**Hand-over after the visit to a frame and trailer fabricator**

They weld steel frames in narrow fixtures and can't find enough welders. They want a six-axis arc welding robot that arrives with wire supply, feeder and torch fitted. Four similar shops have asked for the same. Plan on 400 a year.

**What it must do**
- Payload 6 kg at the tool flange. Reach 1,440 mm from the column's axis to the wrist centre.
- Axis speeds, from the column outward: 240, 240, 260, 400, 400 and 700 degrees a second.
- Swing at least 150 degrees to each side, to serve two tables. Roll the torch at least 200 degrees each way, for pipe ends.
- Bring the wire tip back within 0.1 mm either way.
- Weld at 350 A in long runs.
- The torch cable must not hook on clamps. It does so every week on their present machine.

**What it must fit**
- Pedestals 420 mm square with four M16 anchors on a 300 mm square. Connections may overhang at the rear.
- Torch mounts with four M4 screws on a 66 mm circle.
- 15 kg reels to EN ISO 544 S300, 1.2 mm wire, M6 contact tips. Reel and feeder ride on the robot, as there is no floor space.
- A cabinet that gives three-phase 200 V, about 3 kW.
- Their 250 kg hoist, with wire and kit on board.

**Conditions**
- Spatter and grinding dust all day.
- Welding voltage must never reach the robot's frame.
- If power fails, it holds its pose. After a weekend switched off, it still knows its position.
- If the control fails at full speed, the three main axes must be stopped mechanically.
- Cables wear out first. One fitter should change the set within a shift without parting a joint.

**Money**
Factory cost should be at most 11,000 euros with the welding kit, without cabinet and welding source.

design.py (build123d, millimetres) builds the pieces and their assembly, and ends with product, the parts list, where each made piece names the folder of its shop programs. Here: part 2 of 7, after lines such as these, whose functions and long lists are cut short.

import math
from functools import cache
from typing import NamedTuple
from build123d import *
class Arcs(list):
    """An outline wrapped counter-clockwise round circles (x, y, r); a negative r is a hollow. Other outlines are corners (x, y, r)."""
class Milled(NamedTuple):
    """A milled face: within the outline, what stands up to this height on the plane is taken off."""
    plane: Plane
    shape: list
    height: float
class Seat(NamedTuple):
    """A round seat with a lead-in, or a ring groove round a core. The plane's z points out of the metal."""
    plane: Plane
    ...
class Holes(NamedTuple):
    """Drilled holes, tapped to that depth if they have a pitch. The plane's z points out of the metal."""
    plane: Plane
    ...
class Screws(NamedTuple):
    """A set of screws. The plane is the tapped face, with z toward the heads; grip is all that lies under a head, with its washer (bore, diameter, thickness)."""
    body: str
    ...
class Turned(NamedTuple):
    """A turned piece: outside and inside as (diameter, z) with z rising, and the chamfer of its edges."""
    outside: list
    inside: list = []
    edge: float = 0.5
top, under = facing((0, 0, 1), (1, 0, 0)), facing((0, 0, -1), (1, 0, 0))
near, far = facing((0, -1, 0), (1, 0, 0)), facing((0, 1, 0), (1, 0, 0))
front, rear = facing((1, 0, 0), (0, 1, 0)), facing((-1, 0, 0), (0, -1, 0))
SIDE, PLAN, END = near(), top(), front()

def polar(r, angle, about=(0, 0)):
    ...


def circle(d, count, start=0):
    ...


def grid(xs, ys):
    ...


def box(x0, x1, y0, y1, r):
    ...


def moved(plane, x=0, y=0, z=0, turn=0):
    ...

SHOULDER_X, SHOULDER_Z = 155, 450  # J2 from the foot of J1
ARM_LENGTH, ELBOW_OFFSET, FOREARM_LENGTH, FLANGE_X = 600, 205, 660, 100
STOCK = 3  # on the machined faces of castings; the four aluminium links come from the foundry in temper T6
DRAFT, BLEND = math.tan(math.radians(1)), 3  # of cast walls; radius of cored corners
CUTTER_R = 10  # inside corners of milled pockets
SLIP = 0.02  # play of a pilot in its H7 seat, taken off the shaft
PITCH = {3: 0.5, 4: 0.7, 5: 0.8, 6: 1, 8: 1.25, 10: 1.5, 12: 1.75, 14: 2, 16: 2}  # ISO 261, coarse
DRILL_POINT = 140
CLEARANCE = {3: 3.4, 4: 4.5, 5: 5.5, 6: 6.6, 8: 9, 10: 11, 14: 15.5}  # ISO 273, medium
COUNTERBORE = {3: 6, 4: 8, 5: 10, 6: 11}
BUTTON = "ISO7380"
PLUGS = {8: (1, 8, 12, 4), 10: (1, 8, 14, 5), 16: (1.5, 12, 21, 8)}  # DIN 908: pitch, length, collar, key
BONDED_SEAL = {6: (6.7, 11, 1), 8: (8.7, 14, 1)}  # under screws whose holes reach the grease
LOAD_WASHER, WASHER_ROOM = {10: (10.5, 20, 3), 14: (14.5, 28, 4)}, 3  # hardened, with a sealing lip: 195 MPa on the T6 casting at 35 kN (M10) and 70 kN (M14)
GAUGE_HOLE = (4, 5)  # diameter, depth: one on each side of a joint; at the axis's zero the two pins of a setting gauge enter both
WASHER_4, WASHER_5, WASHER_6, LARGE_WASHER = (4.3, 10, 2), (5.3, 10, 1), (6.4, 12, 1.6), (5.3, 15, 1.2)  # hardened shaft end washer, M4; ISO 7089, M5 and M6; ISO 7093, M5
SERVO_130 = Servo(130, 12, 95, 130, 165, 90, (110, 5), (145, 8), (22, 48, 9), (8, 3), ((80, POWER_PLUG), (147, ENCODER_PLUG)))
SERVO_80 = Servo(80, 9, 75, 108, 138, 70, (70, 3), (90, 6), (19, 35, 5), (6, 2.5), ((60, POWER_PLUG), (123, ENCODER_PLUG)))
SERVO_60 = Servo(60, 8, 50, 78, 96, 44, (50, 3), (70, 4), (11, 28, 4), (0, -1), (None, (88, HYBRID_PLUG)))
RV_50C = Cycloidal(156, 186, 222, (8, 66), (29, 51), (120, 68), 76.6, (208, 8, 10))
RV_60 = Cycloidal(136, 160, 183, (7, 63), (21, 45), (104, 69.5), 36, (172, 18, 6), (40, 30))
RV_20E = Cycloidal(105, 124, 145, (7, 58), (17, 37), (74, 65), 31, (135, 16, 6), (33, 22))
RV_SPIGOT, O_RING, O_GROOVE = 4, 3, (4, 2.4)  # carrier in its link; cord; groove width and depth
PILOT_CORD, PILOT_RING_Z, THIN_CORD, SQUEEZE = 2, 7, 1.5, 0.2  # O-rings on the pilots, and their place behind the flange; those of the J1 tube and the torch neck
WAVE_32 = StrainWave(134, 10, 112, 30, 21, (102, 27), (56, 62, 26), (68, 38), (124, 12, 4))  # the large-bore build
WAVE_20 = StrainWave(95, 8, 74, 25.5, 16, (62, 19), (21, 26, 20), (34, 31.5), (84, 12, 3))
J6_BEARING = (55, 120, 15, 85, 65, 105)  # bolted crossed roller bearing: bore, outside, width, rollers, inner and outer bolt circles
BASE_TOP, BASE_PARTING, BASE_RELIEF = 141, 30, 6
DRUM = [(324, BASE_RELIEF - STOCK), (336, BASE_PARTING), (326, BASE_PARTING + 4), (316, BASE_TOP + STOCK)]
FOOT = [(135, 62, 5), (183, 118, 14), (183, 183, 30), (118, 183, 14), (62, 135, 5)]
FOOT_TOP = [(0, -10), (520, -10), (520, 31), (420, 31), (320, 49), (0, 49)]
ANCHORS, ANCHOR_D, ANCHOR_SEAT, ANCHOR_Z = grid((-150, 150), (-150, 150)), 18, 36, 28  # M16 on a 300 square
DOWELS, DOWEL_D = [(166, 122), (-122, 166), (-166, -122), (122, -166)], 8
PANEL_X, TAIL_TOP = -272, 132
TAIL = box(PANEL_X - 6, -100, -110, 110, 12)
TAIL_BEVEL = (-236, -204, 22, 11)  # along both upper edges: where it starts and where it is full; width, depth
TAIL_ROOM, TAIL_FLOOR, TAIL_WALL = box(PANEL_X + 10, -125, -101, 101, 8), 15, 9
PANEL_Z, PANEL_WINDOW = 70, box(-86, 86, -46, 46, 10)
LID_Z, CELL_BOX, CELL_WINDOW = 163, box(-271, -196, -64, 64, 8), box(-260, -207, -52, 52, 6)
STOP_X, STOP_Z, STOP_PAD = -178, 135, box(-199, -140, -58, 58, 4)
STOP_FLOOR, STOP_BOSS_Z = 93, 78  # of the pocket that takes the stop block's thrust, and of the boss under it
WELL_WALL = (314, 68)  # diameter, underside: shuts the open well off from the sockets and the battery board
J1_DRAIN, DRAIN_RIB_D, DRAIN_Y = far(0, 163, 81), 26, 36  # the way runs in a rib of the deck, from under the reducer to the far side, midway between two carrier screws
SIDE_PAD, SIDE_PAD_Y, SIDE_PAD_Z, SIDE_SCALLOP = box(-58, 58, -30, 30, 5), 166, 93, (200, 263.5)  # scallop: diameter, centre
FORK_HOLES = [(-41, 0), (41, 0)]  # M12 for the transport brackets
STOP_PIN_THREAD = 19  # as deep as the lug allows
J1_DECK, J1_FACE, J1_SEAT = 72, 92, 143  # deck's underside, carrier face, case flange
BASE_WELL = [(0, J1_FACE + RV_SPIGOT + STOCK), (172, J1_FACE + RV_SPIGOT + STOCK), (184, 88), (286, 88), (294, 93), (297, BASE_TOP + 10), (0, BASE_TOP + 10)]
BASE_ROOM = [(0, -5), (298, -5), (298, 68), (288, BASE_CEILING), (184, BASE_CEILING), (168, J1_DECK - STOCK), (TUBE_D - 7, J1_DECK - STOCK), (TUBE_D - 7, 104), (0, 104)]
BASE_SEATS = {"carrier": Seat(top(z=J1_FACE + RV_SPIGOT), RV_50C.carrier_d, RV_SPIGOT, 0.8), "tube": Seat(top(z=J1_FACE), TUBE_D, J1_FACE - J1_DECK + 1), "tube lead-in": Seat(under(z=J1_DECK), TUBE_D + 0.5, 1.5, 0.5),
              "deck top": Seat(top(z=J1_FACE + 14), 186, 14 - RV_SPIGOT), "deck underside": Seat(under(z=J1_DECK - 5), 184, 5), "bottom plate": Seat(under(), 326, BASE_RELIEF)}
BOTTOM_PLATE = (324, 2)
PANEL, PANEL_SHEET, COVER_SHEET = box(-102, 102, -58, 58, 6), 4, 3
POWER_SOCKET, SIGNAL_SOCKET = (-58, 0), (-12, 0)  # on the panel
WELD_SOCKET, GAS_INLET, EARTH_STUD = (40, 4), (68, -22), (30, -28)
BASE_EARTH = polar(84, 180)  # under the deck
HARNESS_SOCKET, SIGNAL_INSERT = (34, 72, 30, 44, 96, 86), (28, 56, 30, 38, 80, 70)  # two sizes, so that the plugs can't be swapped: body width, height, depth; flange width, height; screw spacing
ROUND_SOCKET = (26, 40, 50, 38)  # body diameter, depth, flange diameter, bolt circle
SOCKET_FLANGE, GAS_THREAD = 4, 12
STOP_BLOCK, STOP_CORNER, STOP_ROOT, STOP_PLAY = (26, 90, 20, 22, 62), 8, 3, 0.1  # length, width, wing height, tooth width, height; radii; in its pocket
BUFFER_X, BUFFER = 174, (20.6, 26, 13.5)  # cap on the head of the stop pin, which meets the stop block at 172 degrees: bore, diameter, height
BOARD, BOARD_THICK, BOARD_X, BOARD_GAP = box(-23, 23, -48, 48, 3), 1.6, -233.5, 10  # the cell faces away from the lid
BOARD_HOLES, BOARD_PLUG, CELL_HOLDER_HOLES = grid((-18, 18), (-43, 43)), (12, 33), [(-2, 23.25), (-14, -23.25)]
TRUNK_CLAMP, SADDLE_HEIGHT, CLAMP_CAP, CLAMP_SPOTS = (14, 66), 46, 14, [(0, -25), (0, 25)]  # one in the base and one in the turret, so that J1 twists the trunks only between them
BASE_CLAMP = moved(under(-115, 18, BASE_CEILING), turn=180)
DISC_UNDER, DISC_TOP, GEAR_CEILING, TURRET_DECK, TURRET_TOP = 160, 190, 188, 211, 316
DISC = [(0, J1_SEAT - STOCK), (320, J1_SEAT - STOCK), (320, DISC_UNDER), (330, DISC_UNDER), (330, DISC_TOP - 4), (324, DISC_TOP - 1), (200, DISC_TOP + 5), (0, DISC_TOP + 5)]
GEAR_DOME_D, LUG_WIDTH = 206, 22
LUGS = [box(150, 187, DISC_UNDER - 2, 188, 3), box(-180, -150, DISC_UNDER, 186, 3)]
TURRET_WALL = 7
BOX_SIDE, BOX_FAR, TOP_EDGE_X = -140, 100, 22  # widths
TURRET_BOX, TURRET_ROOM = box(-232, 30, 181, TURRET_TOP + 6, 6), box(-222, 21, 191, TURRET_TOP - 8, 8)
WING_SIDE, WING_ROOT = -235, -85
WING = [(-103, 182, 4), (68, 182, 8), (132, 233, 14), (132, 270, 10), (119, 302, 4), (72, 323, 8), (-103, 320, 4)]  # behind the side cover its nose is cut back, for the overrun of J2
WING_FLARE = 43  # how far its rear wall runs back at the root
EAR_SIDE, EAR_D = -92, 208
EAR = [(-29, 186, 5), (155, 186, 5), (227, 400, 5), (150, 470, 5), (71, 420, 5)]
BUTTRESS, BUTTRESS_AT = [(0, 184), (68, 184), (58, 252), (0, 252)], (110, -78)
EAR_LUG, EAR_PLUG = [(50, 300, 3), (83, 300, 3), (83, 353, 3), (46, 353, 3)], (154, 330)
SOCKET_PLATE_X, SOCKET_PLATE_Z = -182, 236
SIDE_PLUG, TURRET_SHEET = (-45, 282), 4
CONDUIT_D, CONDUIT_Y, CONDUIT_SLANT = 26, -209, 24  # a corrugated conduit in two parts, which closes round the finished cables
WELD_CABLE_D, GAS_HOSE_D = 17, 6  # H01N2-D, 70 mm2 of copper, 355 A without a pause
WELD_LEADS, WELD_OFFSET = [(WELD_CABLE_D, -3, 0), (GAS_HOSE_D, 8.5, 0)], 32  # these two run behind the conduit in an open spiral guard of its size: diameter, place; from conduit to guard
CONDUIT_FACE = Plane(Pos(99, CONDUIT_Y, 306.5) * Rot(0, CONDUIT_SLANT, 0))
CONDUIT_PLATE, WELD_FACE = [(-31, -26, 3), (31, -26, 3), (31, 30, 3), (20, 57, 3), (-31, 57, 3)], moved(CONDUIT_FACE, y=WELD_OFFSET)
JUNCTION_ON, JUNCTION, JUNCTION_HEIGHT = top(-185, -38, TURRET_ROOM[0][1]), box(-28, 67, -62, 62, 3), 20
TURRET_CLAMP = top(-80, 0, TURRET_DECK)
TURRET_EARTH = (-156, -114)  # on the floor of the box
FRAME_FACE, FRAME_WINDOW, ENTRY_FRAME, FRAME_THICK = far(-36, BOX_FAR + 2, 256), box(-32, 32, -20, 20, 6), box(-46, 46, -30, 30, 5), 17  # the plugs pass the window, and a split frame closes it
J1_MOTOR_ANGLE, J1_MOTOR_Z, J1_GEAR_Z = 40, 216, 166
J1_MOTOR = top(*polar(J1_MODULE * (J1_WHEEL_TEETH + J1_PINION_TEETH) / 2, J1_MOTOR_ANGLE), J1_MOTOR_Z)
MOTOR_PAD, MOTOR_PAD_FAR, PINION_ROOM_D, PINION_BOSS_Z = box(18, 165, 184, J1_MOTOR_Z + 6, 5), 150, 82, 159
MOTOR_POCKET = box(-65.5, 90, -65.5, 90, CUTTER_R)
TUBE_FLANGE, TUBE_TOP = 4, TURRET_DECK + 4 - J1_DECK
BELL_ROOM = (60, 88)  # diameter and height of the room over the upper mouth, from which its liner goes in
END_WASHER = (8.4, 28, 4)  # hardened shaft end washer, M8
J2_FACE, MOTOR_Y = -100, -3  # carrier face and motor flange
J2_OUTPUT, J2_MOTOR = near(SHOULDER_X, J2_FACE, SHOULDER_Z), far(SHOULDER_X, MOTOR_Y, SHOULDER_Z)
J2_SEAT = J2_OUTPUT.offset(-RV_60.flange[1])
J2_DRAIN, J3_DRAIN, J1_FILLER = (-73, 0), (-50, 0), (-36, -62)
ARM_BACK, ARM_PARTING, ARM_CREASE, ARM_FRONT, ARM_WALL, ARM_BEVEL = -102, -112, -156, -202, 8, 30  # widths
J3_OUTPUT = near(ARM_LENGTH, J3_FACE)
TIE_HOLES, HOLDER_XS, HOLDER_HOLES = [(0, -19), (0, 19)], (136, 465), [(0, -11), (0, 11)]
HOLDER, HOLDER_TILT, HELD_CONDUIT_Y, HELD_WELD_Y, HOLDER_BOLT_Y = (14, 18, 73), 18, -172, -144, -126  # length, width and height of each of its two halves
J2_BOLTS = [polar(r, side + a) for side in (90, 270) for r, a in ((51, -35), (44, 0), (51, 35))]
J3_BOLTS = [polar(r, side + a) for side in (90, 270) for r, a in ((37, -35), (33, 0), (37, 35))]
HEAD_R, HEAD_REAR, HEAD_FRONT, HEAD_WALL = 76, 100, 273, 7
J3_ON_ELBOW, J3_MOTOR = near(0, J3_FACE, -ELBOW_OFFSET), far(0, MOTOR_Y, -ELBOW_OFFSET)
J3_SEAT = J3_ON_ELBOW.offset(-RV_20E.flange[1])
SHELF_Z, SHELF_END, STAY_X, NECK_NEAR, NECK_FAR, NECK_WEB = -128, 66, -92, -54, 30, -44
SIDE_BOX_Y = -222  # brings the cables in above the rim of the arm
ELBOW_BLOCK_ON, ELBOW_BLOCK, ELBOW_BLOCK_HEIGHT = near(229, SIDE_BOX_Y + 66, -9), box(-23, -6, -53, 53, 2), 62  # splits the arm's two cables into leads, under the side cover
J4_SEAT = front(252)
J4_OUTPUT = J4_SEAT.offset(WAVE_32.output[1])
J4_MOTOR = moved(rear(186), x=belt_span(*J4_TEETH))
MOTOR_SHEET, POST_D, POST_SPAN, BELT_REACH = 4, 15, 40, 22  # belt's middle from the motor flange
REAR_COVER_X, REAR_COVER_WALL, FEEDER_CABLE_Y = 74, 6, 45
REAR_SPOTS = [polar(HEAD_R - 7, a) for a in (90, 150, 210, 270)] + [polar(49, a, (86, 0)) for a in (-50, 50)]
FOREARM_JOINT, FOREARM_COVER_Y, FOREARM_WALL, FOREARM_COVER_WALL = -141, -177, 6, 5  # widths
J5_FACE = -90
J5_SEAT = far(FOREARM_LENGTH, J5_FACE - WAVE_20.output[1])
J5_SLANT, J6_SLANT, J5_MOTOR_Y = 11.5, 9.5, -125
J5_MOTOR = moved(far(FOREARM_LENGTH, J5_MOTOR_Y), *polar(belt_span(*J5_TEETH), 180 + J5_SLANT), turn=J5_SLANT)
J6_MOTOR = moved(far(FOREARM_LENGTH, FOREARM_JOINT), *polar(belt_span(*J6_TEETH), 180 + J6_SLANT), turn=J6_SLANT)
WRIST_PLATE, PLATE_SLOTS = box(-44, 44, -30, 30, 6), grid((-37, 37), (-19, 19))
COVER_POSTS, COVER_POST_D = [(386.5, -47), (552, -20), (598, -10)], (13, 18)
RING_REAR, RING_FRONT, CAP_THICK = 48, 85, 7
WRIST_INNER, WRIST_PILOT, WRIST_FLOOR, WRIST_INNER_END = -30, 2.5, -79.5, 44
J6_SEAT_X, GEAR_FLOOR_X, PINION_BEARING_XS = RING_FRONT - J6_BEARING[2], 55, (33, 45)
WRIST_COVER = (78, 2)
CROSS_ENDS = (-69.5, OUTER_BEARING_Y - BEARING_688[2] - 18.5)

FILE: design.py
J6_TUBE = Turned([(48.8, RING_REAR - 3), (48.8, J6_SEAT_X + 4.1), (54.6, J6_SEAT_X + 4.1), (54.6, RING_FRONT - 4.1)],
                 [(47, RING_REAR - 3), (45, RING_REAR), (45, RING_FRONT - 4.1)], 0.3)  # guards the torch cable
TOOL_FLANGE = Turned([(55 - SLIP, RING_FRONT - 4), (55 - SLIP, RING_FRONT), (78, RING_FRONT), (78, FLANGE_X)], [(46, RING_FRONT - 4), (46, FLANGE_X - 4), (50, FLANGE_X - 4), (50, FLANGE_X)])
TOOL_DOWEL, J6_GAUGE_ANGLE = polar(33, 67.5), -22.5

# ---------------------------------------------------------------- Torch

DISC_END, ADAPTER_END, SENSOR_NOSE, NECK_START = 112, 130, 182, 192
TORCH_DISC = Turned([(49.95, FLANGE_X - 3), (49.95, FLANGE_X), (80, FLANGE_X), (80, DISC_END)], [(40, FLANGE_X - 3), (40, DISC_END)])
TORCH_ADAPTER = Turned([(39.95, DISC_END - 3), (39.95, DISC_END), (81, DISC_END), (81, ADAPTER_END), (50 - SLIP, ADAPTER_END), (50 - SLIP, ADAPTER_END + 3)], [(34, DISC_END - 3), (34, ADAPTER_END + 3)], 0.8)
SENSOR_DOWEL, SENSOR_DOWEL_ANGLE = (33, 4, 30), 235  # clocks disc, adapter and sensor: radius, diameter, length
DISC_INSERT = (4, 6, 8, 0.75)  # steel thread in the laminate: inside, outside, length, outer pitch
TORCH_THREAD = (50, 1.5, 168, 180)  # diameter, pitch, from, to
SHOCK_SENSOR = Turned([(85, ADAPTER_END), (85, 146), (83, 147), (79, 160), (66, 166), (TORCH_THREAD[0], 166), (TORCH_THREAD[0], SENSOR_NOSE)],
                      [(50, ADAPTER_END), (50, ADAPTER_END + 3.5), (34, ADAPTER_END + 3.5), (34, 160), (28.1, 160), (28.1, SENSOR_NOSE)])
# The neck is a copper conductor of 69 mm2 in a glass-silicone sleeve and a dead steel jacket; the three are slid together straight and bent as one.
NECK_D, NECK_WALL, JACKET_D, JACKET_WALL, JACKET_SETBACK = 13, 2, 16, 0.8, 3
NECK_LEAD = (2, 15, 0.3)  # lead-in for the O-ring, ISO 3601-2: length, angle, radius of its edges
NECK_SCREW_X, NECK_CORNER, NECK_BEND, NECK_BEND_R, NECK_LEG = 210, 368, 35.5, 40, 60
BODY_REAR, BODY_END, CABLE_THREAD, CABLE_FLOOR = 156, 238, (20, 1.5, 16), 176  # the thread of the cable's connector: diameter, pitch, depth
TORCH_BODY = Turned([(28, BODY_REAR), (28, SENSOR_NOSE), (46, SENSOR_NOSE), (46, 186), (34, 186), (34, BODY_END)],
                    [(CABLE_THREAD[0], BODY_REAR), (CABLE_THREAD[0], BODY_REAR + CABLE_THREAD[2]), (18.5, BODY_REAR + CABLE_THREAD[2]), (18.5, CABLE_FLOOR), (11, CABLE_FLOOR), (11, NECK_START),
                     (NECK_D + 0.05, NECK_START), (NECK_D + 0.05, BODY_END)])
BODY_SLIT = (1.6, 35)  # width, depth: two screws draw the halves on the neck, which passes the current
CABLE_RING = (14, 2)  # gas seal under the connector's nose: bore, cord
CONNECTOR_NOSE = CABLE_FLOOR - (1 - SQUEEZE) * CABLE_RING[1]
# The connector is crimped on the torch cable. It passes the sensor, and is screwed home on the body's rear face before that is drawn back into its seat
CABLE_CONNECTOR, CONNECTOR_FLATS = Turned([(27, 122), (27, BODY_REAR), (CABLE_THREAD[0], BODY_REAR), (CABLE_THREAD[0], 169), (18, 169), (18, CONNECTOR_NOSE)], [(24, 122), (24, 144), (9, 144), (9, CONNECTOR_NOSE)]), (24, 146, 154)
BODY_SLEEVE = Turned([(48, 186), (48, 191), (42, 191), (42, 240), (20, 248)], [(34.1, 186), (34.1, BODY_END + 0.5), (JACKET_D + 0.1, BODY_END + 0.5), (JACKET_D + 0.1, 248)], 0.4)
TORCH_NUT, NUT_FLATS = Turned([(59, 168), (59, 198), (46, 206)], [(50, 168), (50, 182), (51, 182), (51, 189), (48.4, 189), (48.4, 191), (42.4, 191), (42.4, 206)], 0.4), (55, 177)  # across, from
NECK_FLAT, SENSOR_KEY = 0.5, (19.5, 3)  # depth of the flat under the screw that clocks the neck; radius and diameter of the pin that clocks the body
NECK_END = Plane(Pos(NECK_CORNER, 0, 0) * Rot(0, 90 + NECK_BEND, 0) * Pos(0, 0, NECK_LEG))
TIP_HOLDER = Turned([(10, -12), (10, -2), (8.4, -2), (8.4, 0), (12, 0), (12, 9), (8.4, 9), (8.4, 11), (10, 11), (10, 25), (8.4, 25), (8.4, 62)], [(5, -12), (5, 62)], 0.3)
TIP_FLATS = (10, 2, 10)  # for a spanner, on the collar; they leave whole its face on the neck, which passes the current and seals the gas: across flats, from, to
NECK_THREAD, TIP_THREAD, GAS_HOLE_Z, GAS_HOLE_D = (10, 1, 14), (6, 1, 9), 36, 2  # diameter, pitch, depth; M6 contact tip for 1.2 mm wire
INSULATOR = Turned([(14.4, 0), (14.4, 9), (17, 9), (17, 11), (12.6, 11), (12.6, 12.5), (14, 12.5), (14, 25)], [(12.1, 0), (12.1, 9), (10, 9), (10, 25)], 0.3)  # covers the live tip holder and takes the nozzle
NOZZLE, NOZZLE_THREAD = Turned([(17, 11), (17, 76), (15, 91)], [(13, 11), (13, 91)], 0.3), (14, 1, 17)
LINER_D, STICK_OUT = 4, 12  # wire liner; wire beyond the contact tip
CONTACT_TIP = Turned([(6, 55), (6, 62), (8, 62), (8, 82), (5, 89)], [(1.4, 55), (1.4, 89)], 0.3)

# ---------------------------------------------------------------- Wire feeder

BRACKET_SHEET, BRACKET_R, GUSSET_Y = 5, 6, 62
GUSSET = [(-204, -134, 0), (-162, -187, 6), (-103, -187, 0), (-103, -147, 0), (-110, -147, 4), (-110, -134, 0)]
SHELF = (-236, SHELF_END - 2, -48)  # ends, near edge
STAY = (-256, -192, -36, 4)  # foot, step, near edge below and above the step
INSULATION, INSULATION_THICK = box(-200, -88, -46, 50, 5), 12
FEET, FOOT_SIZE = grid((-176, -112), (-28, 32)), (20, 11, 6, 10)  # diameter, height, thread, stud
FEEDER_REAR, FEEDER_FRONT, FEEDER_FLOOR, FEEDER_TOP = -246, -44, -100, 103
FEEDER_NEAR, FEEDER_FAR, HINGE_Y = -60, 90, -26
FEEDER_SHEET, FEEDER_R, FEEDER_BEVEL = 1.5, 1.5, 14
CORNER_ANGLE, FLOOR_PLATE = (15, 52), box(-228, -62, -42, 84, 4)  # leg and length of the angles that close the four corners; doubler over the feet; all spot welded
ANGLE_YS = (-26, 2)  # middles of the lower and the upper angles
LOUVRES, LOUVRE = grid((-197, -96), (35, 14, -7)), (42, 9, 4)  # length, width, height
HINGE_XS, HINGE = (-224, -68), (32, 16, 2, 8)  # length, leaf width, leaf thickness, knuckle
CATCH_X, CATCH = -213, (30, 14, 12)
DRIVE_X, ROLL_D, ROLL_WIDTH, WIRE_D = -145, 30, 12, 1.2
DRIVE_PLATE, DRIVE_FEET = box(-68, 68, -42, 44, 16), grid((-24, 24), (-24, 24))
INLET_GUIDE = Turned([(10, -12), (10, -1.5), (8.4, -1.5), (8.4, 0), (15, 0), (15, 22)], [(3, -12), (3, 22)], 0.3)
TORCH_SOCKET = Turned([(16, -16), (16, 0), (30, 0), (30, 17)], [(3, -16), (3, 2), (20, 2), (20, 17)])
TERMINAL = ((29.5, 3), 22, 4, 34)  # its barrel for the welding cable: place, diameter, from, to
# The torch cable ends in a swivel that passes current and gas, and turns with J4 and J6. Its drag of 0.5 N m is all that the two M20 threads feel; both are drawn to 25 N m by their flats.
TORCH_PLUG, PLUG_FLATS = Turned([(20, 2), (20, 17), (25, 17), (25, 24), (16, 24), (16, 44), (22, 44), (22, 52)], [(3, 2), (3, 52)]), (22, 17, 24)
TORCH_SWIVEL = Turned([(27, 24.2), (34, 28), (34, 132)], [(16.1, 24.2), (16.1, 43.9), (22.1, 43.9), (22.1, 52.1), (3, 52.1), (3, 60), (24.5, 60), (24.5, 132)], 0.2)
SIGNAL_JACK = Turned([(16, -14), (16, 0), (22, 0), (22, 6)], [(12, -14), (12, -10), (3, -10), (3, -2), (12, -2), (12, 6)])
SIGNAL_PLUG = Turned([(12, -2), (12, 6), (15, 6), (15, 11), (8, 13)], [(3, -2), (3, 13)], 0.3)
GROMMET = Turned([(29, -3.5), (29, -FEEDER_SHEET), (25, -FEEDER_SHEET), (25, 0), (29, 0), (29, 2)], edge=0.6)
COVER_GROMMET = Turned([(32, -REAR_COVER_WALL - 2), (32, -REAR_COVER_WALL), (30, -REAR_COVER_WALL), (30, 0), (34, 0), (34, 2)], edge=0.6)
FEEDER_LEADS = [(WELD_CABLE_D, 0, 4), (GAS_HOSE_D, -4, -8.5), (6, 4, -8.5)]  # diameter, y and z in the grommets: welding cable, gas hose, control lead
# The two-way grommets are split along their length; their oblong holes pass the plugs. Each is given as the width (across) at each height.
PLATE_GROMMET = [(31.6, -TURRET_SHEET - 2), (31.6, -TURRET_SHEET), (29.5, -TURRET_SHEET), (29.5, 0), (33, 0), (33, 1.5)]
ENTRY_GROMMET = [(32, -9.5), (32, -7.6), (30, -7.6), (30, 0.6), (33, 0.6), (33, 2)]
LEAD_BUSH, J3_LEADS = Turned([(24, -20), (25.5, -18), (25.5, -8)], edge=0.3), [(8, 4.5, 0), (6, -5, 0)]
CONTROL_SOCKET, GAS_VALVE, FEEDER_ENTRY = (-20, -58), (20, -87), (FEEDER_CABLE_Y, FEEDER_LEADS[1][2])  # y, z on the front wall

# ---------------------------------------------------------------- Wire spool

SPOOL_X, SPOOL_Z = -272, 464
SPOOL_Y = 150  # the J3 motor swings past the bracket
SPOOL = far(SPOOL_X, SPOOL_Y, SPOOL_Z)
SPOOL_FOOT = (-210, -1, 56)  # from, to, near edge
SPOOL_LIP = [(x, SPOOL_Y + y, r) for x, y, r in ((-401, BRACKET_R, 0), (-310, BRACKET_R, 0), (-310, 80, 8), (-443, 80, 12), (-443, 50, 12), (-401, 30, 8))]
HOSE_EYE = ((-426, SPOOL_Y + 64), 14)
EYE_GROMMET = Turned([(16, -BRACKET_SHEET - 1.5), (16, -BRACKET_SHEET), (14, -BRACKET_SHEET), (14, 0), (18, 0), (18, 1.5)], [(8, -BRACKET_SHEET - 1.5), (8, 1.5)], 0.3)  # insulates the wire from the bracket; how its hose is held here is still to be worked out
SPOOL_KNEE, SPOOL_TOP = TURRET_TOP + BRACKET_SHEET + BRACKET_R, 686
SPOOL_ARM = [(-215, SPOOL_KNEE, 0), (-1, SPOOL_KNEE, 0), (-1, 337, 2), (-10, 344, 2), (-75, 344, 4), (-224, 495, 6), (-236, 524, 6), (-252, 532, 4), (-310, SPOOL_TOP, 0), (-401, SPOOL_TOP, 0),
             (-333, 503, 5), (-340, 484, 8), (-321, 430, 30)]
SPOOL_GUSSET, GUSSET_X, GUSSET_NOTCH = (84, 138, 10), -202, 9  # welded between foot and arm, edge on to the side: length, height, and width at its tips
SPOOL_HOLES, SPOOL_SLOT = [polar(39, -a) for a in (87, 51, -34, -68)], (39, 166, 208, 9)  # radius, from, to, width
DISH_SHEET, DISH_WALL, DISH_R = 4, 3, 3  # sheet, and its wall once formed
WIRE_EXIT = (12, 50, 205)  # diameter, height, angle, under the hose eye
DISH = [(0, DISH_WALL), (274, DISH_WALL), (310, 15), (318, 70), (335, 70)]  # inner skin: diameter, height
REEL = (300, 103, 50.5, 44.5, 18)  # EN ISO 544 S300: diameter (to 305), width (from 100), least bore, drive pin radius; height above the bracket

# ---------------------------------------------------------------- Screws
# Cap screws are class 12.9 and button screws 10.9. All screws and plugs are set with medium thread locker, but for the earth screws and that of the spool cover.
# The carrier screws of J2 are drawn to 70 kN and those of J3 to 35 kN: friction alone then holds 3,050 and 1,100 N m, five times the reducers' ratings or more.
# Those of the trunk clamps are drawn to 1 N m only, which is 10 MPa on the acetal under their washers.

J1_INPUT_TOP = top(z=J1_GEAR_Z + 4)
PANEL_FACE = rear(PANEL_X, 0, PANEL_Z)
J4_INPUT, J5_INPUT = rear(J4_SEAT.origin.X - WAVE_32.input[1]), moved(near(FOREARM_LENGTH, J5_SEAT.origin.Y - WAVE_20.input[1]), turn=-J5_SLANT)
SHELF_TOP = SHELF_Z + BRACKET_SHEET


def case_screws(body, plane, unit, length, grip, start=0):
    d, count, size = unit.case_holes
    return Screws(body, plane, circle(d, count, start), size, length, grip)


def motor_screws(body, plane, servo, length):
    return Screws(body, plane, circle(servo.bolts[0], 4, 45), servo.bolts[1], length, servo.flange)


SCREWS = {
    "J1 carrier screw": Screws("base", under(z=J1_FACE), circle(126, 9, 10), 10, 35, J1_FACE - J1_DECK),
    "J1 tube screw": Screws("base", under(z=J1_DECK), circle(66, 3), 4, 12, TUBE_FLANGE),
    "Bottom screw": Screws("base", under(z=BASE_RELIEF), circle(311, 6, 30), 4, 8, BOTTOM_PLATE[1], BUTTON),
    "Panel screw": Screws("base", PANEL_FACE, grid((-94, 94), (-48, 0, 48)), 5, 12, PANEL_SHEET),
    "Socket screw": Screws("base", PANEL_FACE.offset(PANEL_SHEET), [(x, y + s * size[5] / 2) for (x, y), size in ((POWER_SOCKET, HARNESS_SOCKET), (SIGNAL_SOCKET, SIGNAL_INSERT)) for s in (-1, 1)]
                           + [polar(ROUND_SOCKET[3] / 2, a, WELD_SOCKET) for a in (0, 180)], 4, 8, SOCKET_FLANGE, BUTTON),
    "Earth screw": Screws("base", PANEL_FACE.offset(PANEL_SHEET), [EARTH_STUD], 6, 16, 0),
    "Base earth screw": Screws("base", under(z=J1_DECK), [BASE_EARTH], 6, 10, 0),
    "Lid screw": Screws("base", top(z=LID_Z), grid((-264, -203), (-57, 57)), 4, 10, COVER_SHEET),
    "Board screw": Screws("base", under(BOARD_X, 0, LID_Z - BOARD_GAP), BOARD_HOLES, 3, 6, BOARD_THICK),
    "Spacer screw": Screws("base", top(BOARD_X, 0, LID_Z), BOARD_HOLES, 3, 8, COVER_SHEET, BUTTON),
    "Stop screw": Screws("base", top(STOP_X, 0, STOP_FLOOR), [(0, -32), (0, 32)], 8, 35, STOP_BLOCK[2]),
    "Base clamp screw": Screws("base", BASE_CLAMP, CLAMP_SPOTS, 6, 70, SADDLE_HEIGHT + CLAMP_CAP + WASHER_6[2], washer=WASHER_6),
    "Stop pin screw": Screws("turret", under(BUFFER_X, 0, DISC_UNDER), [(0, 0)], 14, 16, 0),
    "Centre gear screw": Screws("J1 centre gear", J1_INPUT_TOP, circle(63, 6), 5, 16, 8),
    "J1 case screw": case_screws("turret", under(z=J1_SEAT), RV_50C, 40, 22, 22.5 - J1_MOTOR_ANGLE),
    "J1 motor screw": motor_screws("turret", J1_MOTOR, SERVO_130, 25),
    "Pinion screw": Screws("J1 rotor", under(J1_MOTOR.origin.X, J1_MOTOR.origin.Y, J1_MOTOR_Z - SERVO_130.shaft[1]), [(0, 0)], 8, 20, 2 + END_WASHER[2]),
    "J2 case screw": case_screws("turret", J2_SEAT, RV_60, 35, 24),
    "J2 motor screw": motor_screws("turret", J2_MOTOR, SERVO_130, 25),
    "J2 input screw": Screws("J2 rotor", near(SHOULDER_X, MOTOR_Y - SERVO_130.shaft[1], SHOULDER_Z), [(0, 0)], 8, 45, 32, washer=BONDED_SEAL[8]),
    "Junction screw": Screws("turret", JUNCTION_ON, [(0, -69), (0, 69)], 4, 12, 5),
    "Turret clamp screw": Screws("turret", TURRET_CLAMP, CLAMP_SPOTS, 6, 70, SADDLE_HEIGHT + CLAMP_CAP + WASHER_6[2], washer=WASHER_6),
    "Frame screw": Screws("turret", FRAME_FACE, grid((-39, 39), (-21, 21)), 5, 25, FRAME_THICK),
    "Turret earth screw": Screws("turret", top(z=TURRET_ROOM[0][1]), [TURRET_EARTH], 5, 8, WASHER_5[2], washer=WASHER_5),
    "Top cover screw": Screws("turret", top(z=TURRET_TOP), grid((-223, 9), (-130, -45, 40)), 5, 12, TURRET_SHEET, BUTTON),
    "Side cover screw": Screws("turret", near(y=WING_SIDE), [(-96, 192), (59, 191), (123, 265), (59, 310), (-96, 309)], 4, 12, TURRET_SHEET),
    "Socket plate screw": Screws("turret", near(SOCKET_PLATE_X, BOX_SIDE, SOCKET_PLATE_Z), grid((-34, 34), (-32, 32)), 8, 12, TURRET_SHEET, BUTTON),
    "Insert screw": Screws("turret", near(SOCKET_PLATE_X, BOX_SIDE, SOCKET_PLATE_Z), [(0, -22), (0, 22)], 3, 10, TURRET_SHEET, BUTTON),
    "Conduit plate screw": Screws("turret", CONDUIT_FACE, grid((-22, 12), (-19, 50)), 4, 10, TURRET_SHEET, BUTTON),
    "Spool bracket screw": Screws("turret", top(z=TURRET_TOP), grid((-184, -102, -20), (74,)), 8, 16, BRACKET_SHEET, BUTTON),
    "Hub screw": Screws("turret", near(SPOOL_X, SPOOL_Y + DISH_WALL, SPOOL_Z), [(0, 0)] + [(x, -y) for x, y in SPOOL_HOLES], 5, 14, BRACKET_SHEET + DISH_WALL, BUTTON),
    "Spool cover screw": Screws("turret", SPOOL.offset(2 * DISH[-1][1] - DISH_WALL), [(0, 0)], 5, 14, DISH_WALL, BUTTON),
    "J2 carrier screw": Screws("lower arm", near(y=J2_FACE), J2_BOLTS, 14, 35, 17, washer=LOAD_WASHER[14]),
    "J3 carrier screw": Screws("lower arm", J3_OUTPUT, J3_BOLTS, 10, 35, 21, washer=LOAD_WASHER[10]),
    "Holder screw": Screws("lower arm", near(y=ARM_FRONT + ARM_WALL), [(x, z) for x in HOLDER_XS for _, z in HOLDER_HOLES], 4, 16, ARM_WALL, BUTTON),
    "Holder bolt": Screws("lower arm", top(z=-12), [(x, HOLDER_BOLT_Y) for x in HOLDER_XS], 3, 30, 24),
    "J3 case screw": case_screws("elbow", J3_SEAT, RV_20E, 35, 20),
    "J3 motor screw": motor_screws("elbow", J3_MOTOR, SERVO_80, 20),
    "J3 input screw": Screws("J3 rotor", near(0, MOTOR_Y - SERVO_80.shaft[1], -ELBOW_OFFSET), [(0, 0)], 6, 45, 35, washer=BONDED_SEAL[6]),
    "J4 case screw": case_screws("elbow", J4_SEAT, WAVE_32, 20, WAVE_32.flange),
    "J4 pulley screw": Screws("J4 input", J4_INPUT, circle(62, 6), 3, 20, 13),
    "J4 plate screw": Screws("elbow", J4_MOTOR.offset(-MOTOR_SHEET), [(0, -POST_SPAN), (0, POST_SPAN)], 5, 14, MOTOR_SHEET),
    "J4 motor screw": motor_screws("elbow", J4_MOTOR, SERVO_60, 12),
    "Elbow cover screw": Screws("elbow", near(y=SIDE_BOX_Y), [(230, 53), (117, 58), (232, -71), (111, -55)], 4, 10, 2),
    "Rear cover screw": Screws("elbow", rear(HEAD_REAR), REAR_SPOTS, 4, 35, 24),
    "Collar screw": Screws("elbow", rear(REAR_COVER_X), [(0, -30), (0, 30)], 4, 10, COVER_SHEET, BUTTON),
    "Elbow block screw": Screws("elbow", ELBOW_BLOCK_ON, [(0, -26), (0, 26)], 4, 12, 5),
    "Shelf screw": Screws("elbow", top(z=SHELF_Z), [(-22, -15), (50, -15)], 6, 14, BRACKET_SHEET, BUTTON),
    "Stay screw": Screws("elbow", rear(STAY_X), [(24, -245), (-12, -245)], 6, 16, BRACKET_SHEET),
    "Insulation screw": Screws("elbow", top(z=SHELF_TOP), grid((-188, -100), (2,)), 5, 12, 6.7, washer=LARGE_WASHER),
    "Drive screw": Screws("elbow", far(DRIVE_X, FEEDER_FAR - FEEDER_SHEET), DRIVE_FEET, 6, 12, FEEDER_SHEET, BUTTON),
    "Catch screw": Screws("elbow", under(CATCH_X, FEEDER_NEAR + FEEDER_SHEET + CATCH[1] / 2, FEEDER_FLOOR + FEEDER_SHEET), [(-8, 0), (8, 0)], 3, 8, FEEDER_SHEET),
    "J4 output screw": Screws("forearm", J4_OUTPUT, circle(88, 8, -135)[:6], 6, 20, 10),
    "J5 case screw": case_screws("forearm", J5_SEAT, WAVE_20, 20, WAVE_20.flange),
    "J5 plate screw": Screws("forearm", Plane(J5_MOTOR.location * Rot(180, 0, 0)), PLATE_SLOTS, 4, 12, MOTOR_SHEET),
    "J6 plate screw": Screws("forearm", Plane(J6_MOTOR.location * Rot(180, 0, 0)), PLATE_SLOTS, 4, 12, MOTOR_SHEET),
    "J5 motor screw": motor_screws("forearm", J5_MOTOR, SERVO_60, 12),
    "J6 motor screw": motor_screws("forearm", J6_MOTOR, SERVO_60, 12),
    "J5 pulley screw": Screws("J5 input", J5_INPUT, circle(27.5, 6), 3, 14, 10),
    "Forearm cover screw": Screws("forearm", far(y=FOREARM_JOINT), COVER_POSTS, 5, 25, 12),
    "J5 output screw": Screws("wrist", far(y=J5_FACE), circle(46, 8, 22.5), 4, 16, WRIST_FLOOR - J5_FACE),
    "Wrist cover screw": Screws("wrist", far(y=WRIST_INNER), circle(69, 4, 45), 3, 8, WRIST_COVER[1], BUTTON),
    "J6 bearing screw": Screws("wrist", front(J6_SEAT_X), circle(J6_BEARING[5], 8, 22.5), 5, 30, 19, BUTTON),
    "Bevel screw": Screws("J6 cross shaft", far(y=CROSS_ENDS[0]), [(0, 0)], 4, 10, 0.9 + WASHER_4[2], BUTTON, WASHER_4),
    "J6 pulley screw": Screws("J6 cross shaft", near(y=CROSS_ENDS[1]), [(0, 0)], 4, 10, 0.5 + WASHER_4[2], BUTTON, WASHER_4),
    "J6 wheel screw": Screws("flange", rear(J6_SEAT_X), circle(J6_BEARING[4], 8), 5, 14, 7),
    "Flange screw": Screws("flange", front(RING_FRONT), circle(J6_BEARING[4], 8), 5, 16, 9),
    "Disc screw": Screws("flange", front(FLANGE_X), circle(66, 4, 22.5), 4, 14, 7),
    "Sensor screw": Screws("flange", front(DISC_END), circle(68, 4), 4, 40, 32),
    "Neck clamp screw": Screws("flange", far(BODY_END - 8, -BODY_SLIT[0] / 2), [(0, -10), (0, 10)], 4, 16, 6.6)}


# ---------------------------------------------------------------- Sketches and features

def arcs(shape, inset=0, least=0):
    """The turns of an outline that is moved inward by inset, each as (start, middle, end, signed radius)."""
    if not isinstance(shape, Arcs) and sum(a[0] * b[1] - b[0] * a[1] for a, b in zip(shape, [*shape[1:], shape[0]])) < 0:
        shape = shape[::-1]
    outward = []
    for (x0, y0, r0), (x1, y1, r1) in zip(shape, [*shape[1:], shape[0]]):
        lean = (r0 - r1) / math.hypot(x1 - x0, y1 - y0) if isinstance(shape, Arcs) else 0
        outward.append(math.degrees(math.atan2(y1 - y0, x1 - x0) - math.acos(lean if abs(lean) < 1 - 1e-9 else round(lean))))
    turns = []
    for (x, y, r), before, after in zip(shape, [outward[-1], *outward], outward):
        if isinstance(shape, Arcs):
            centre, radius, sweep = (x, y), r - inset, (after - before) % math.copysign(360, r)
        else:
            sweep = (after - before + 180) % 360 - 180
            way = math.copysign(1, sweep)
            radius = way * max(r - way * inset, least) if r else 0
            centre = polar(-(inset + radius) / math.cos(math.radians(sweep / 2)), before + sweep / 2, (x, y))
        turns.append((*(polar(radius, before + sweep * part, centre) for part in (0, 0.5, 1)), radius))
    return turns


def outline(shape, plane=Plane.XY, inset=0):
    """The sketch of an outline on a plane."""
    turns, edges = arcs(shape, inset, 0.5), []
    for (start, middle, end, radius), following in zip(turns, [*turns[1:], turns[0]]):
        if radius:
            edges.append(Edge.make_three_point_arc(start, middle, end))
        if math.dist(end, following[0]) > 1e-5:
            edges.append(Edge.make_line(end, following[0]))
    return plane.location * Face(Wire(edges))


def sharp(points):
    return [(x, y, 0) for x, y in points]


def oblong(d):
    """The outline round the conduit and the guard beside it."""
    return Arcs([(0, 0, d / 2), (0, WELD_OFFSET, d / 2)])

def discs(plane, spots, d):
    """The sketch of round spots on a plane."""
    with BuildSketch(plane) as sketch:
        with Locations(*spots):
            Circle(d / 2)
    return sketch.sketch


def drafted(start, end, parting=0):
    """Levels of a wall that narrows away from the parting."""
    return [(at, abs(at - parting) * DRAFT) for at in sorted({start, end, min(max(parting, start), end)})]


def straight(start, end, inset=0):
    return [(start, inset), (end, inset)]


def slab(shape, plane, levels, edges=(0, 0), mode=Mode.ADD):
    """Lofts an outline through levels (place along the frame's axis, inset), and rounds its first and last edge."""
    sections = [outline(shape, plane.offset(at * round(sum(plane.z_dir))), inset) for at, inset in levels]
    with BuildPart() as part:
        loft(sections, ruled=True)
        for radius, section in zip(edges, (sections[0], sections[-1])):
            if radius:
                fillet([edge for edge in part.edges() if all(abs((edge @ t - section.center()).dot(plane.z_dir)) < 1e-4 for t in (0, 0.5))], radius)
    add(part.part, mode=mode)


def spun(profile, r=0):
    """The solid of a closed profile (diameter, z) turned about z, with its corners rounded."""
    with BuildPart() as part:
        revolve(outline([(d / 2, z, r if d else 0) for d, z in profile], Plane.XZ), Axis.Z)
    return part.part


def spin(profile, plane=Plane.XY, mode=Mode.ADD, r=0):
    add(plane.location * spun(profile, r), mode=mode)


def rod(d, start, end, plane=Plane.XY, spots=((0, 0),), mode=Mode.ADD):
    extrude(discs(plane.offset(start), spots, d), end - start, dir=plane.z_dir, mode=mode)


def boss(d, start, end, plane, mode=Mode.ADD):
    """A round boss that has this diameter at its end, with draft."""
    spin([(0, start), (d + 3 * DRAFT * abs(end - start), start), (d, end), (0, end)], plane, mode)


def mill(*faces):
    for plane, shape, height in faces:
        extrude(outline(shape, plane), height, dir=plane.z_dir, mode=Mode.SUBTRACT)


def sink(*seats):
    for plane, d, depth, lead, core in seats:
        spin([(core, 0), *([(d + 2 * lead, 0)] if lead else []), (d, -lead), (d, -depth), (core, -depth)], plane, Mode.SUBTRACT)


def drilled(holes):
    """Diameter and depth of the drill; under a thread it leaves room for the tap's lead."""
    return (round(holes.d - holes.pitch + 0.01, 1), holes.depth + 2 * holes.pitch) if holes.pitch else (holes.d, holes.depth)


def drill(*sets):
    for holes in sets:
        d, depth = drilled(holes)
        thread = [(holes.d, 0), (holes.d, -holes.depth), (d, -holes.depth)] if holes.pitch else [(d, 0)]
        tool = spun([(0, 0), *thread, (d, -depth), (0, -depth - (0 if holes.flat else d / 2 / math.tan(math.radians(DRILL_POINT / 2))))])
        add([holes.plane.location * Pos(*spot) * tool for spot in holes.spots], mode=Mode.SUBTRACT)


def local(plane, on):
    """A plane as the piece that stands on another plane sees it."""
    return Plane(on.location.inverse() * plane.location)


def tapped(name, on=Plane.XY):
    """The threads that a set of screws goes into."""
    _, plane, spots, size, length, grip, *_ = SCREWS[name]
    return Holes(local(plane, on), spots, size, length - grip + 2 * PITCH[size], PITCH[size])


def passed(name, on=Plane.XY):
    """The clearance holes that a set of screws passes."""
    _, plane, spots, size, _, grip, *_ = SCREWS[name]
    return Holes(local(plane.offset(grip), on), spots, CLEARANCE[size], grip + 0.5)


def sunk(name, depth, on=Plane.XY):
    """The counterbores for the heads of a set of screws."""
    _, plane, spots, size, _, grip, _, washer = SCREWS[name]
    return Holes(local(plane.offset(grip + depth), on), spots, washer[1] + WASHER_ROOM if any(washer) else COUNTERBORE[size], depth + washer[2], flat=True)


def clamped(name):
    """The thickness that a set of screws clamps under its washers."""
    return SCREWS[name].grip - SCREWS[name].washer[2]


def plug_hole(plane, size, depth=0):
    pitch, length, _, _ = PLUGS[size]
    return Holes(plane, [(0, 0)], size, max(depth, length + 2 * pitch), pitch)


def dowel_hole(plane, dowel, play):
    """The reamed hole for one half of a dowel; the floors of its two holes keep it in place."""
    spot, d, length = dowel
    return Holes(plane, [spot], d + play, length / 2 + 0.5)


def mirrored(dowel):
    """A dowel as the opposite face sees it."""
    (x, y), d, length = dowel
    return (x, -y), d, length


def fixture_holes(threads, chosen, depth):
    """Some holes of a set run through, so that the casting can be screwed to its boring fixture"""
    return Holes(threads.plane, [threads.spots[k] for k in chosen], drilled(threads)[0], depth)


def gauge_hole(plane):
    return Holes(plane.offset(1), [(0, 0)], GAUGE_HOLE[0], GAUGE_HOLE[1] + 1)


def radial(r, angle, z):
    """The plane that touches a cylinder about z."""
    return Plane(Rot(0, 0, angle) * front(r, 0, z).location)


def ring_groove(plane, ring):
    return Seat(plane, ring + O_RING + O_GROOVE[0], O_GROOVE[1], core=ring + O_RING - O_GROOVE[0])


def shaft_groove(plane, d, cord):
    """The groove on a shaft for an O-ring that lies in this plane."""
    return Seat(plane.offset(0.7 * cord), d + 1, 1.4 * cord, core=d - 2 * (1 - SQUEEZE) * cord)


def bore_groove(plane, d, cord):
    """The groove in a bore for an O-ring that lies in this plane."""
    return Seat(plane.offset(0.7 * cord), d + 2 * (1 - SQUEEZE) * cord, 1.4 * cord)


# ---------------------------------------------------------------- Base

def stop_outline(play=0):
    x, y = STOP_BLOCK[0] / 2 + play, STOP_BLOCK[1] / 2 + play
    return box(-x, x, -y, y, STOP_CORNER)


J1_RING, J2_RING, J3_RING = 95, 124, 93  # bores of the O-rings under the carriers, at J1 inside the screws
STOP_ON = SCREWS["Stop screw"].plane
SIDE_PADS = [near(0, -SIDE_PAD_Y, SIDE_PAD_Z), far(0, SIDE_PAD_Y, SIDE_PAD_Z)]
BASE_FACES = {"feet": Milled(under(), box(-220, 220, -220, 220, CUTTER_R), STOCK + 1), "lid face": Milled(top(z=LID_Z), box(-320, -150, -110, 110, CUTTER_R), STOCK + 1),
              "stop pad": Milled(top(z=STOP_Z), box(-195, -161, -75, 75, CUTTER_R), STOCK + 1),
              "stop pocket": Milled(STOP_ON, stop_outline(STOP_PLAY), STOP_Z - STOP_FLOOR), "panel face": Milled(PANEL_FACE, box(-160, 160, -110, 110, CUTTER_R), 2 * STOCK + 1),
              "near pad": Milled(SIDE_PADS[0], box(-75, 75, -45, 45, CUTTER_R), STOCK + 1), "far pad": Milled(SIDE_PADS[1], box(-75, 75, -45, 45, CUTTER_R), STOCK + 1)}
BASE_SEATS |= {"rim": Seat(top(z=BASE_TOP + STOCK + 1), 330, STOCK + 1), "O-ring groove": ring_groove(top(z=J1_FACE), J1_RING), "drain": Seat(J1_DRAIN.offset(3), 25, 3),
               **{f"anchor {k + 1}": Seat(top(*spot, ANCHOR_Z + 15), ANCHOR_SEAT, 15) for k, spot in enumerate(ANCHORS)}}
BASE_HOLES = {"anchor holes": Holes(top(z=ANCHOR_Z), ANCHORS, ANCHOR_D, ANCHOR_Z + 1), "dowel holes": Holes(under(), [(x, -y) for x, y in DOWELS], DOWEL_D, 40),
              "near fork threads": Holes(SIDE_PADS[0], FORK_HOLES, 12, 14, PITCH[12]), "far fork threads": Holes(SIDE_PADS[1], FORK_HOLES, 12, 14, PITCH[12]),
              "drain": plug_hole(J1_DRAIN, 16), "drain way": Holes(J1_DRAIN, [(0, 0)], 11, J1_DRAIN.origin.Y - DRAIN_Y), "sump": Holes(top(z=J1_FACE), [(0, DRAIN_Y)], 10, J1_FACE - J1_DRAIN.origin.Z + 2),
              "J1 zero": gauge_hole(far(0, DRUM[-1][0] / 2, BASE_TOP - 8)),
              "Base clamp screw": tapped("Base clamp screw")._replace(depth=15), "Bottom screw": tapped("Bottom screw")._replace(depth=11), "carrier holes": passed("J1 carrier screw"),
              **{name: tapped(name) for name in ("J1 tube screw", "Base earth screw", "Panel screw", "Lid screw", "Stop screw")}}


def bevel_tail(wall=0):
    """Bevels the upper edges of the tail, or of the room behind its wall."""
    start, full, width, depth = TAIL_BEVEL
    for side in (-1, 1):
        wedge = [(side * (TAIL[2][1] + y), TAIL_TOP + z) for y, z in ((-2 * width, depth), (width, depth), (width, -2 * depth))]
        loft([outline(sharp([(y, z + lift - wall) for y, z in wedge]), front(x)) for x, lift in ((start - 8, depth), (full, 0), (TAIL[1][0] + 1, 0))], ruled=True, mode=Mode.SUBTRACT)


@cache
def base_outside():
    with BuildPart() as part:
        for quarter in range(4):
            slab(FOOT, moved(PLAN, turn=90 * quarter), drafted(-STOCK, FOOT_TOP[-1][1] + 1, BASE_PARTING))
        spin(FOOT_TOP, mode=Mode.INTERSECT)
        slab(TAIL, PLAN, [(BASE_RELIEF + 1, 5), *drafted(BASE_PARTING, TAIL_TOP, BASE_PARTING)], (0, 5))
        bevel_tail()
        spin([(0, DRUM[0][1]), *DRUM, (0, DRUM[-1][1])])
        slab(CELL_BOX, PLAN, drafted(TAIL_TOP - 8, LID_Z + STOCK, TAIL_TOP - 8))
        slab(STOP_PAD, PLAN, drafted(TAIL_TOP - 8, STOP_Z + STOCK, TAIL_TOP - 8))
        slab(stop_outline(), top(STOP_X), [(STOP_FLOOR + 2 * STOCK, STOCK + 0.5), (STOP_Z + STOCK + 1, STOCK - 1)], (BLEND, 0), Mode.SUBTRACT)
        for pad in SIDE_PADS:
            extrude(outline(SIDE_PAD, pad.offset(STOCK)), 30, dir=-pad.z_dir)
        rod(SIDE_SCALLOP[0], SIDE_PAD_Z - 32, SIDE_PAD_Z + 32, spots=[(0, -SIDE_SCALLOP[1]), (0, SIDE_SCALLOP[1])], mode=Mode.SUBTRACT)
    return part.part


@cache
def base_room():
    with BuildPart() as part:
        slab(TAIL_ROOM, PLAN, straight(TAIL_FLOOR, TAIL_TOP - TAIL_WALL), (4, 4))
        bevel_tail(TAIL_WALL + 1)
        rod(*WELL_WALL, TAIL_TOP, mode=Mode.SUBTRACT)
        slab(STOP_PAD, PLAN, straight(STOP_BOSS_Z, TAIL_TOP), (BLEND, 0), Mode.SUBTRACT)
        spin(BASE_ROOM, r=BLEND)
        spin(BASE_WELL, r=BLEND)
        rod(DRAIN_RIB_D, -85, 0, J1_DRAIN, mode=Mode.SUBTRACT)
        slab(CELL_WINDOW, PLAN, straight(TAIL_TOP - 20, LID_Z + 10))
        extrude(outline(PANEL_WINDOW, PANEL_FACE.offset(10)), 25, dir=(1, 0, 0))
    return part.part


def make_base():
    with BuildPart() as part:
        add(base_outside())
        add(base_room(), mode=Mode.SUBTRACT)
        mill(*BASE_FACES.values())
        sink(*BASE_SEATS.values())
        drill(*BASE_HOLES.values())
    return part.part


# ---------------------------------------------------------------- Turret

J2_AXIS = far(SHOULDER_X, 0, SHOULDER_Z)
J1_PLUG, J2_PLUG, EAR_PLUG_FACE = top(*J1_FILLER, TURRET_DECK - 1), moved(J2_MOTOR, *J2_DRAIN), near(EAR_PLUG[0], EAR_SIDE + 1, EAR_PLUG[1])
BUFFER_FACE = SCREWS["Stop pin screw"].plane
TURRET_FACES = {"underside": Milled(under(z=J1_SEAT), box(-200, 200, -200, 200, CUTTER_R), STOCK + 1), "top": Milled(top(z=TURRET_TOP), box(-280, TOP_EDGE_X, WING_SIDE - 25, 140, CUTTER_R), 10),
                "motor pad": Milled(J1_MOTOR, MOTOR_POCKET, 7), "side cover face": Milled(near(y=WING_SIDE), box(-160, 190, 130, 370, CUTTER_R), STOCK + 1),
                "socket face": Milled(near(y=BOX_SIDE), box(-260, -131, 160, 340, CUTTER_R), STOCK + 1), "frame face": Milled(top(*tuple(FRAME_FACE.origin)[:2], FRAME_FACE.origin.Z + ENTRY_FRAME[0][1] - 3.5), box(-72, 72, 0, 2 * CUTTER_R + 2, CUTTER_R), 70),
                "conduit face": Milled(moved(near(CONDUIT_FACE.origin.X, CONDUIT_Y + CONDUIT_PLATE[-1][1] + 2, CONDUIT_FACE.origin.Z), turn=-CONDUIT_SLANT), box(-64, 64, 0, 2 * CUTTER_R + 2, CUTTER_R), 89)}
TURRET_HOLES = {"buffer thread": tapped("Stop pin screw")._replace(depth=STOP_PIN_THREAD), "Frame screw": tapped("Frame screw")._replace(depth=12),
                "J1 zero": gauge_hole(far(0, DISC[1][0] / 2, J1_SEAT + 8)), "J2 zero": gauge_hole(front(SHOULDER_X + EAR_D / 2 - 2, EAR_SIDE + 20, SHOULDER_Z)),
                "J1 filler": plug_hole(J1_PLUG, 10), "J1 grease way": Holes(J1_PLUG, [(0, 0)], 8, TURRET_DECK - GEAR_CEILING + 1), "J2 drain": plug_hole(J2_PLUG, 8), "J2 drain way": Holes(J2_PLUG, [(0, 0)], 7, 30), "ear plug": plug_hole(EAR_PLUG_FACE, 16),
                **{name: tapped(name) for name in ("J1 case screw", "J1 motor screw", "J2 case screw", "J2 motor screw", "Top cover screw", "Side cover screw",
                                                   "Socket plate screw", "Conduit plate screw", "Spool bracket screw", "Junction screw", "Turret clamp screw", "Turret earth screw")}}


def flare(shape, start, end, spread):
    """Lofts the wing from its side to its root, where its rear wall has run back."""
    def section(y):
        back = WING_FLARE * (y - WING_SIDE) / (WING_ROOT - WING_SIDE)
        return outline([(x - back * (x < 0), z, r) for x, z, r in shape], near(y=y), -spread * (y - WING_SIDE))
    loft([section(start), section(end)], ruled=True)


@cache
def turret_outside():
    with BuildPart() as part:
        spin(DISC)
        for lug in LUGS:
            slab(lug, SIDE, drafted(-LUG_WIDTH, LUG_WIDTH), (2, 2))
        slab(TURRET_BOX, SIDE, drafted(BOX_SIDE - STOCK, BOX_FAR), (0, 3))
        flare(WING, WING_SIDE - STOCK, WING_ROOT, DRAFT)
        slab(EAR, SIDE, drafted(EAR_SIDE, 0), (3, 0))
        boss(EAR_D - 4, 0, EAR_SIDE, J2_AXIS)
        slab(EAR_LUG, SIDE, drafted(EAR_SIDE - 8, -20, -20), (2, 0))
        slab(MOTOR_PAD, SIDE, drafted(0, MOTOR_PAD_FAR), (0, 3))
        rod(PINION_ROOM_D + 2 * TURRET_WALL, PINION_BOSS_Z - J1_MOTOR_Z, -20, J1_MOTOR)
        rod(BELL_ROOM[0] + 2 * TURRET_WALL, TURRET_DECK, TURRET_DECK + BELL_ROOM[1] + TURRET_WALL)
        slab(ENTRY_FRAME, far(FRAME_FACE.origin.X, 0, FRAME_FACE.origin.Z), [(BOX_FAR - 1, -3), (FRAME_FACE.origin.Y + STOCK, -2)])
        spin(BUTTRESS, top(*BUTTRESS_AT))
    return part.part
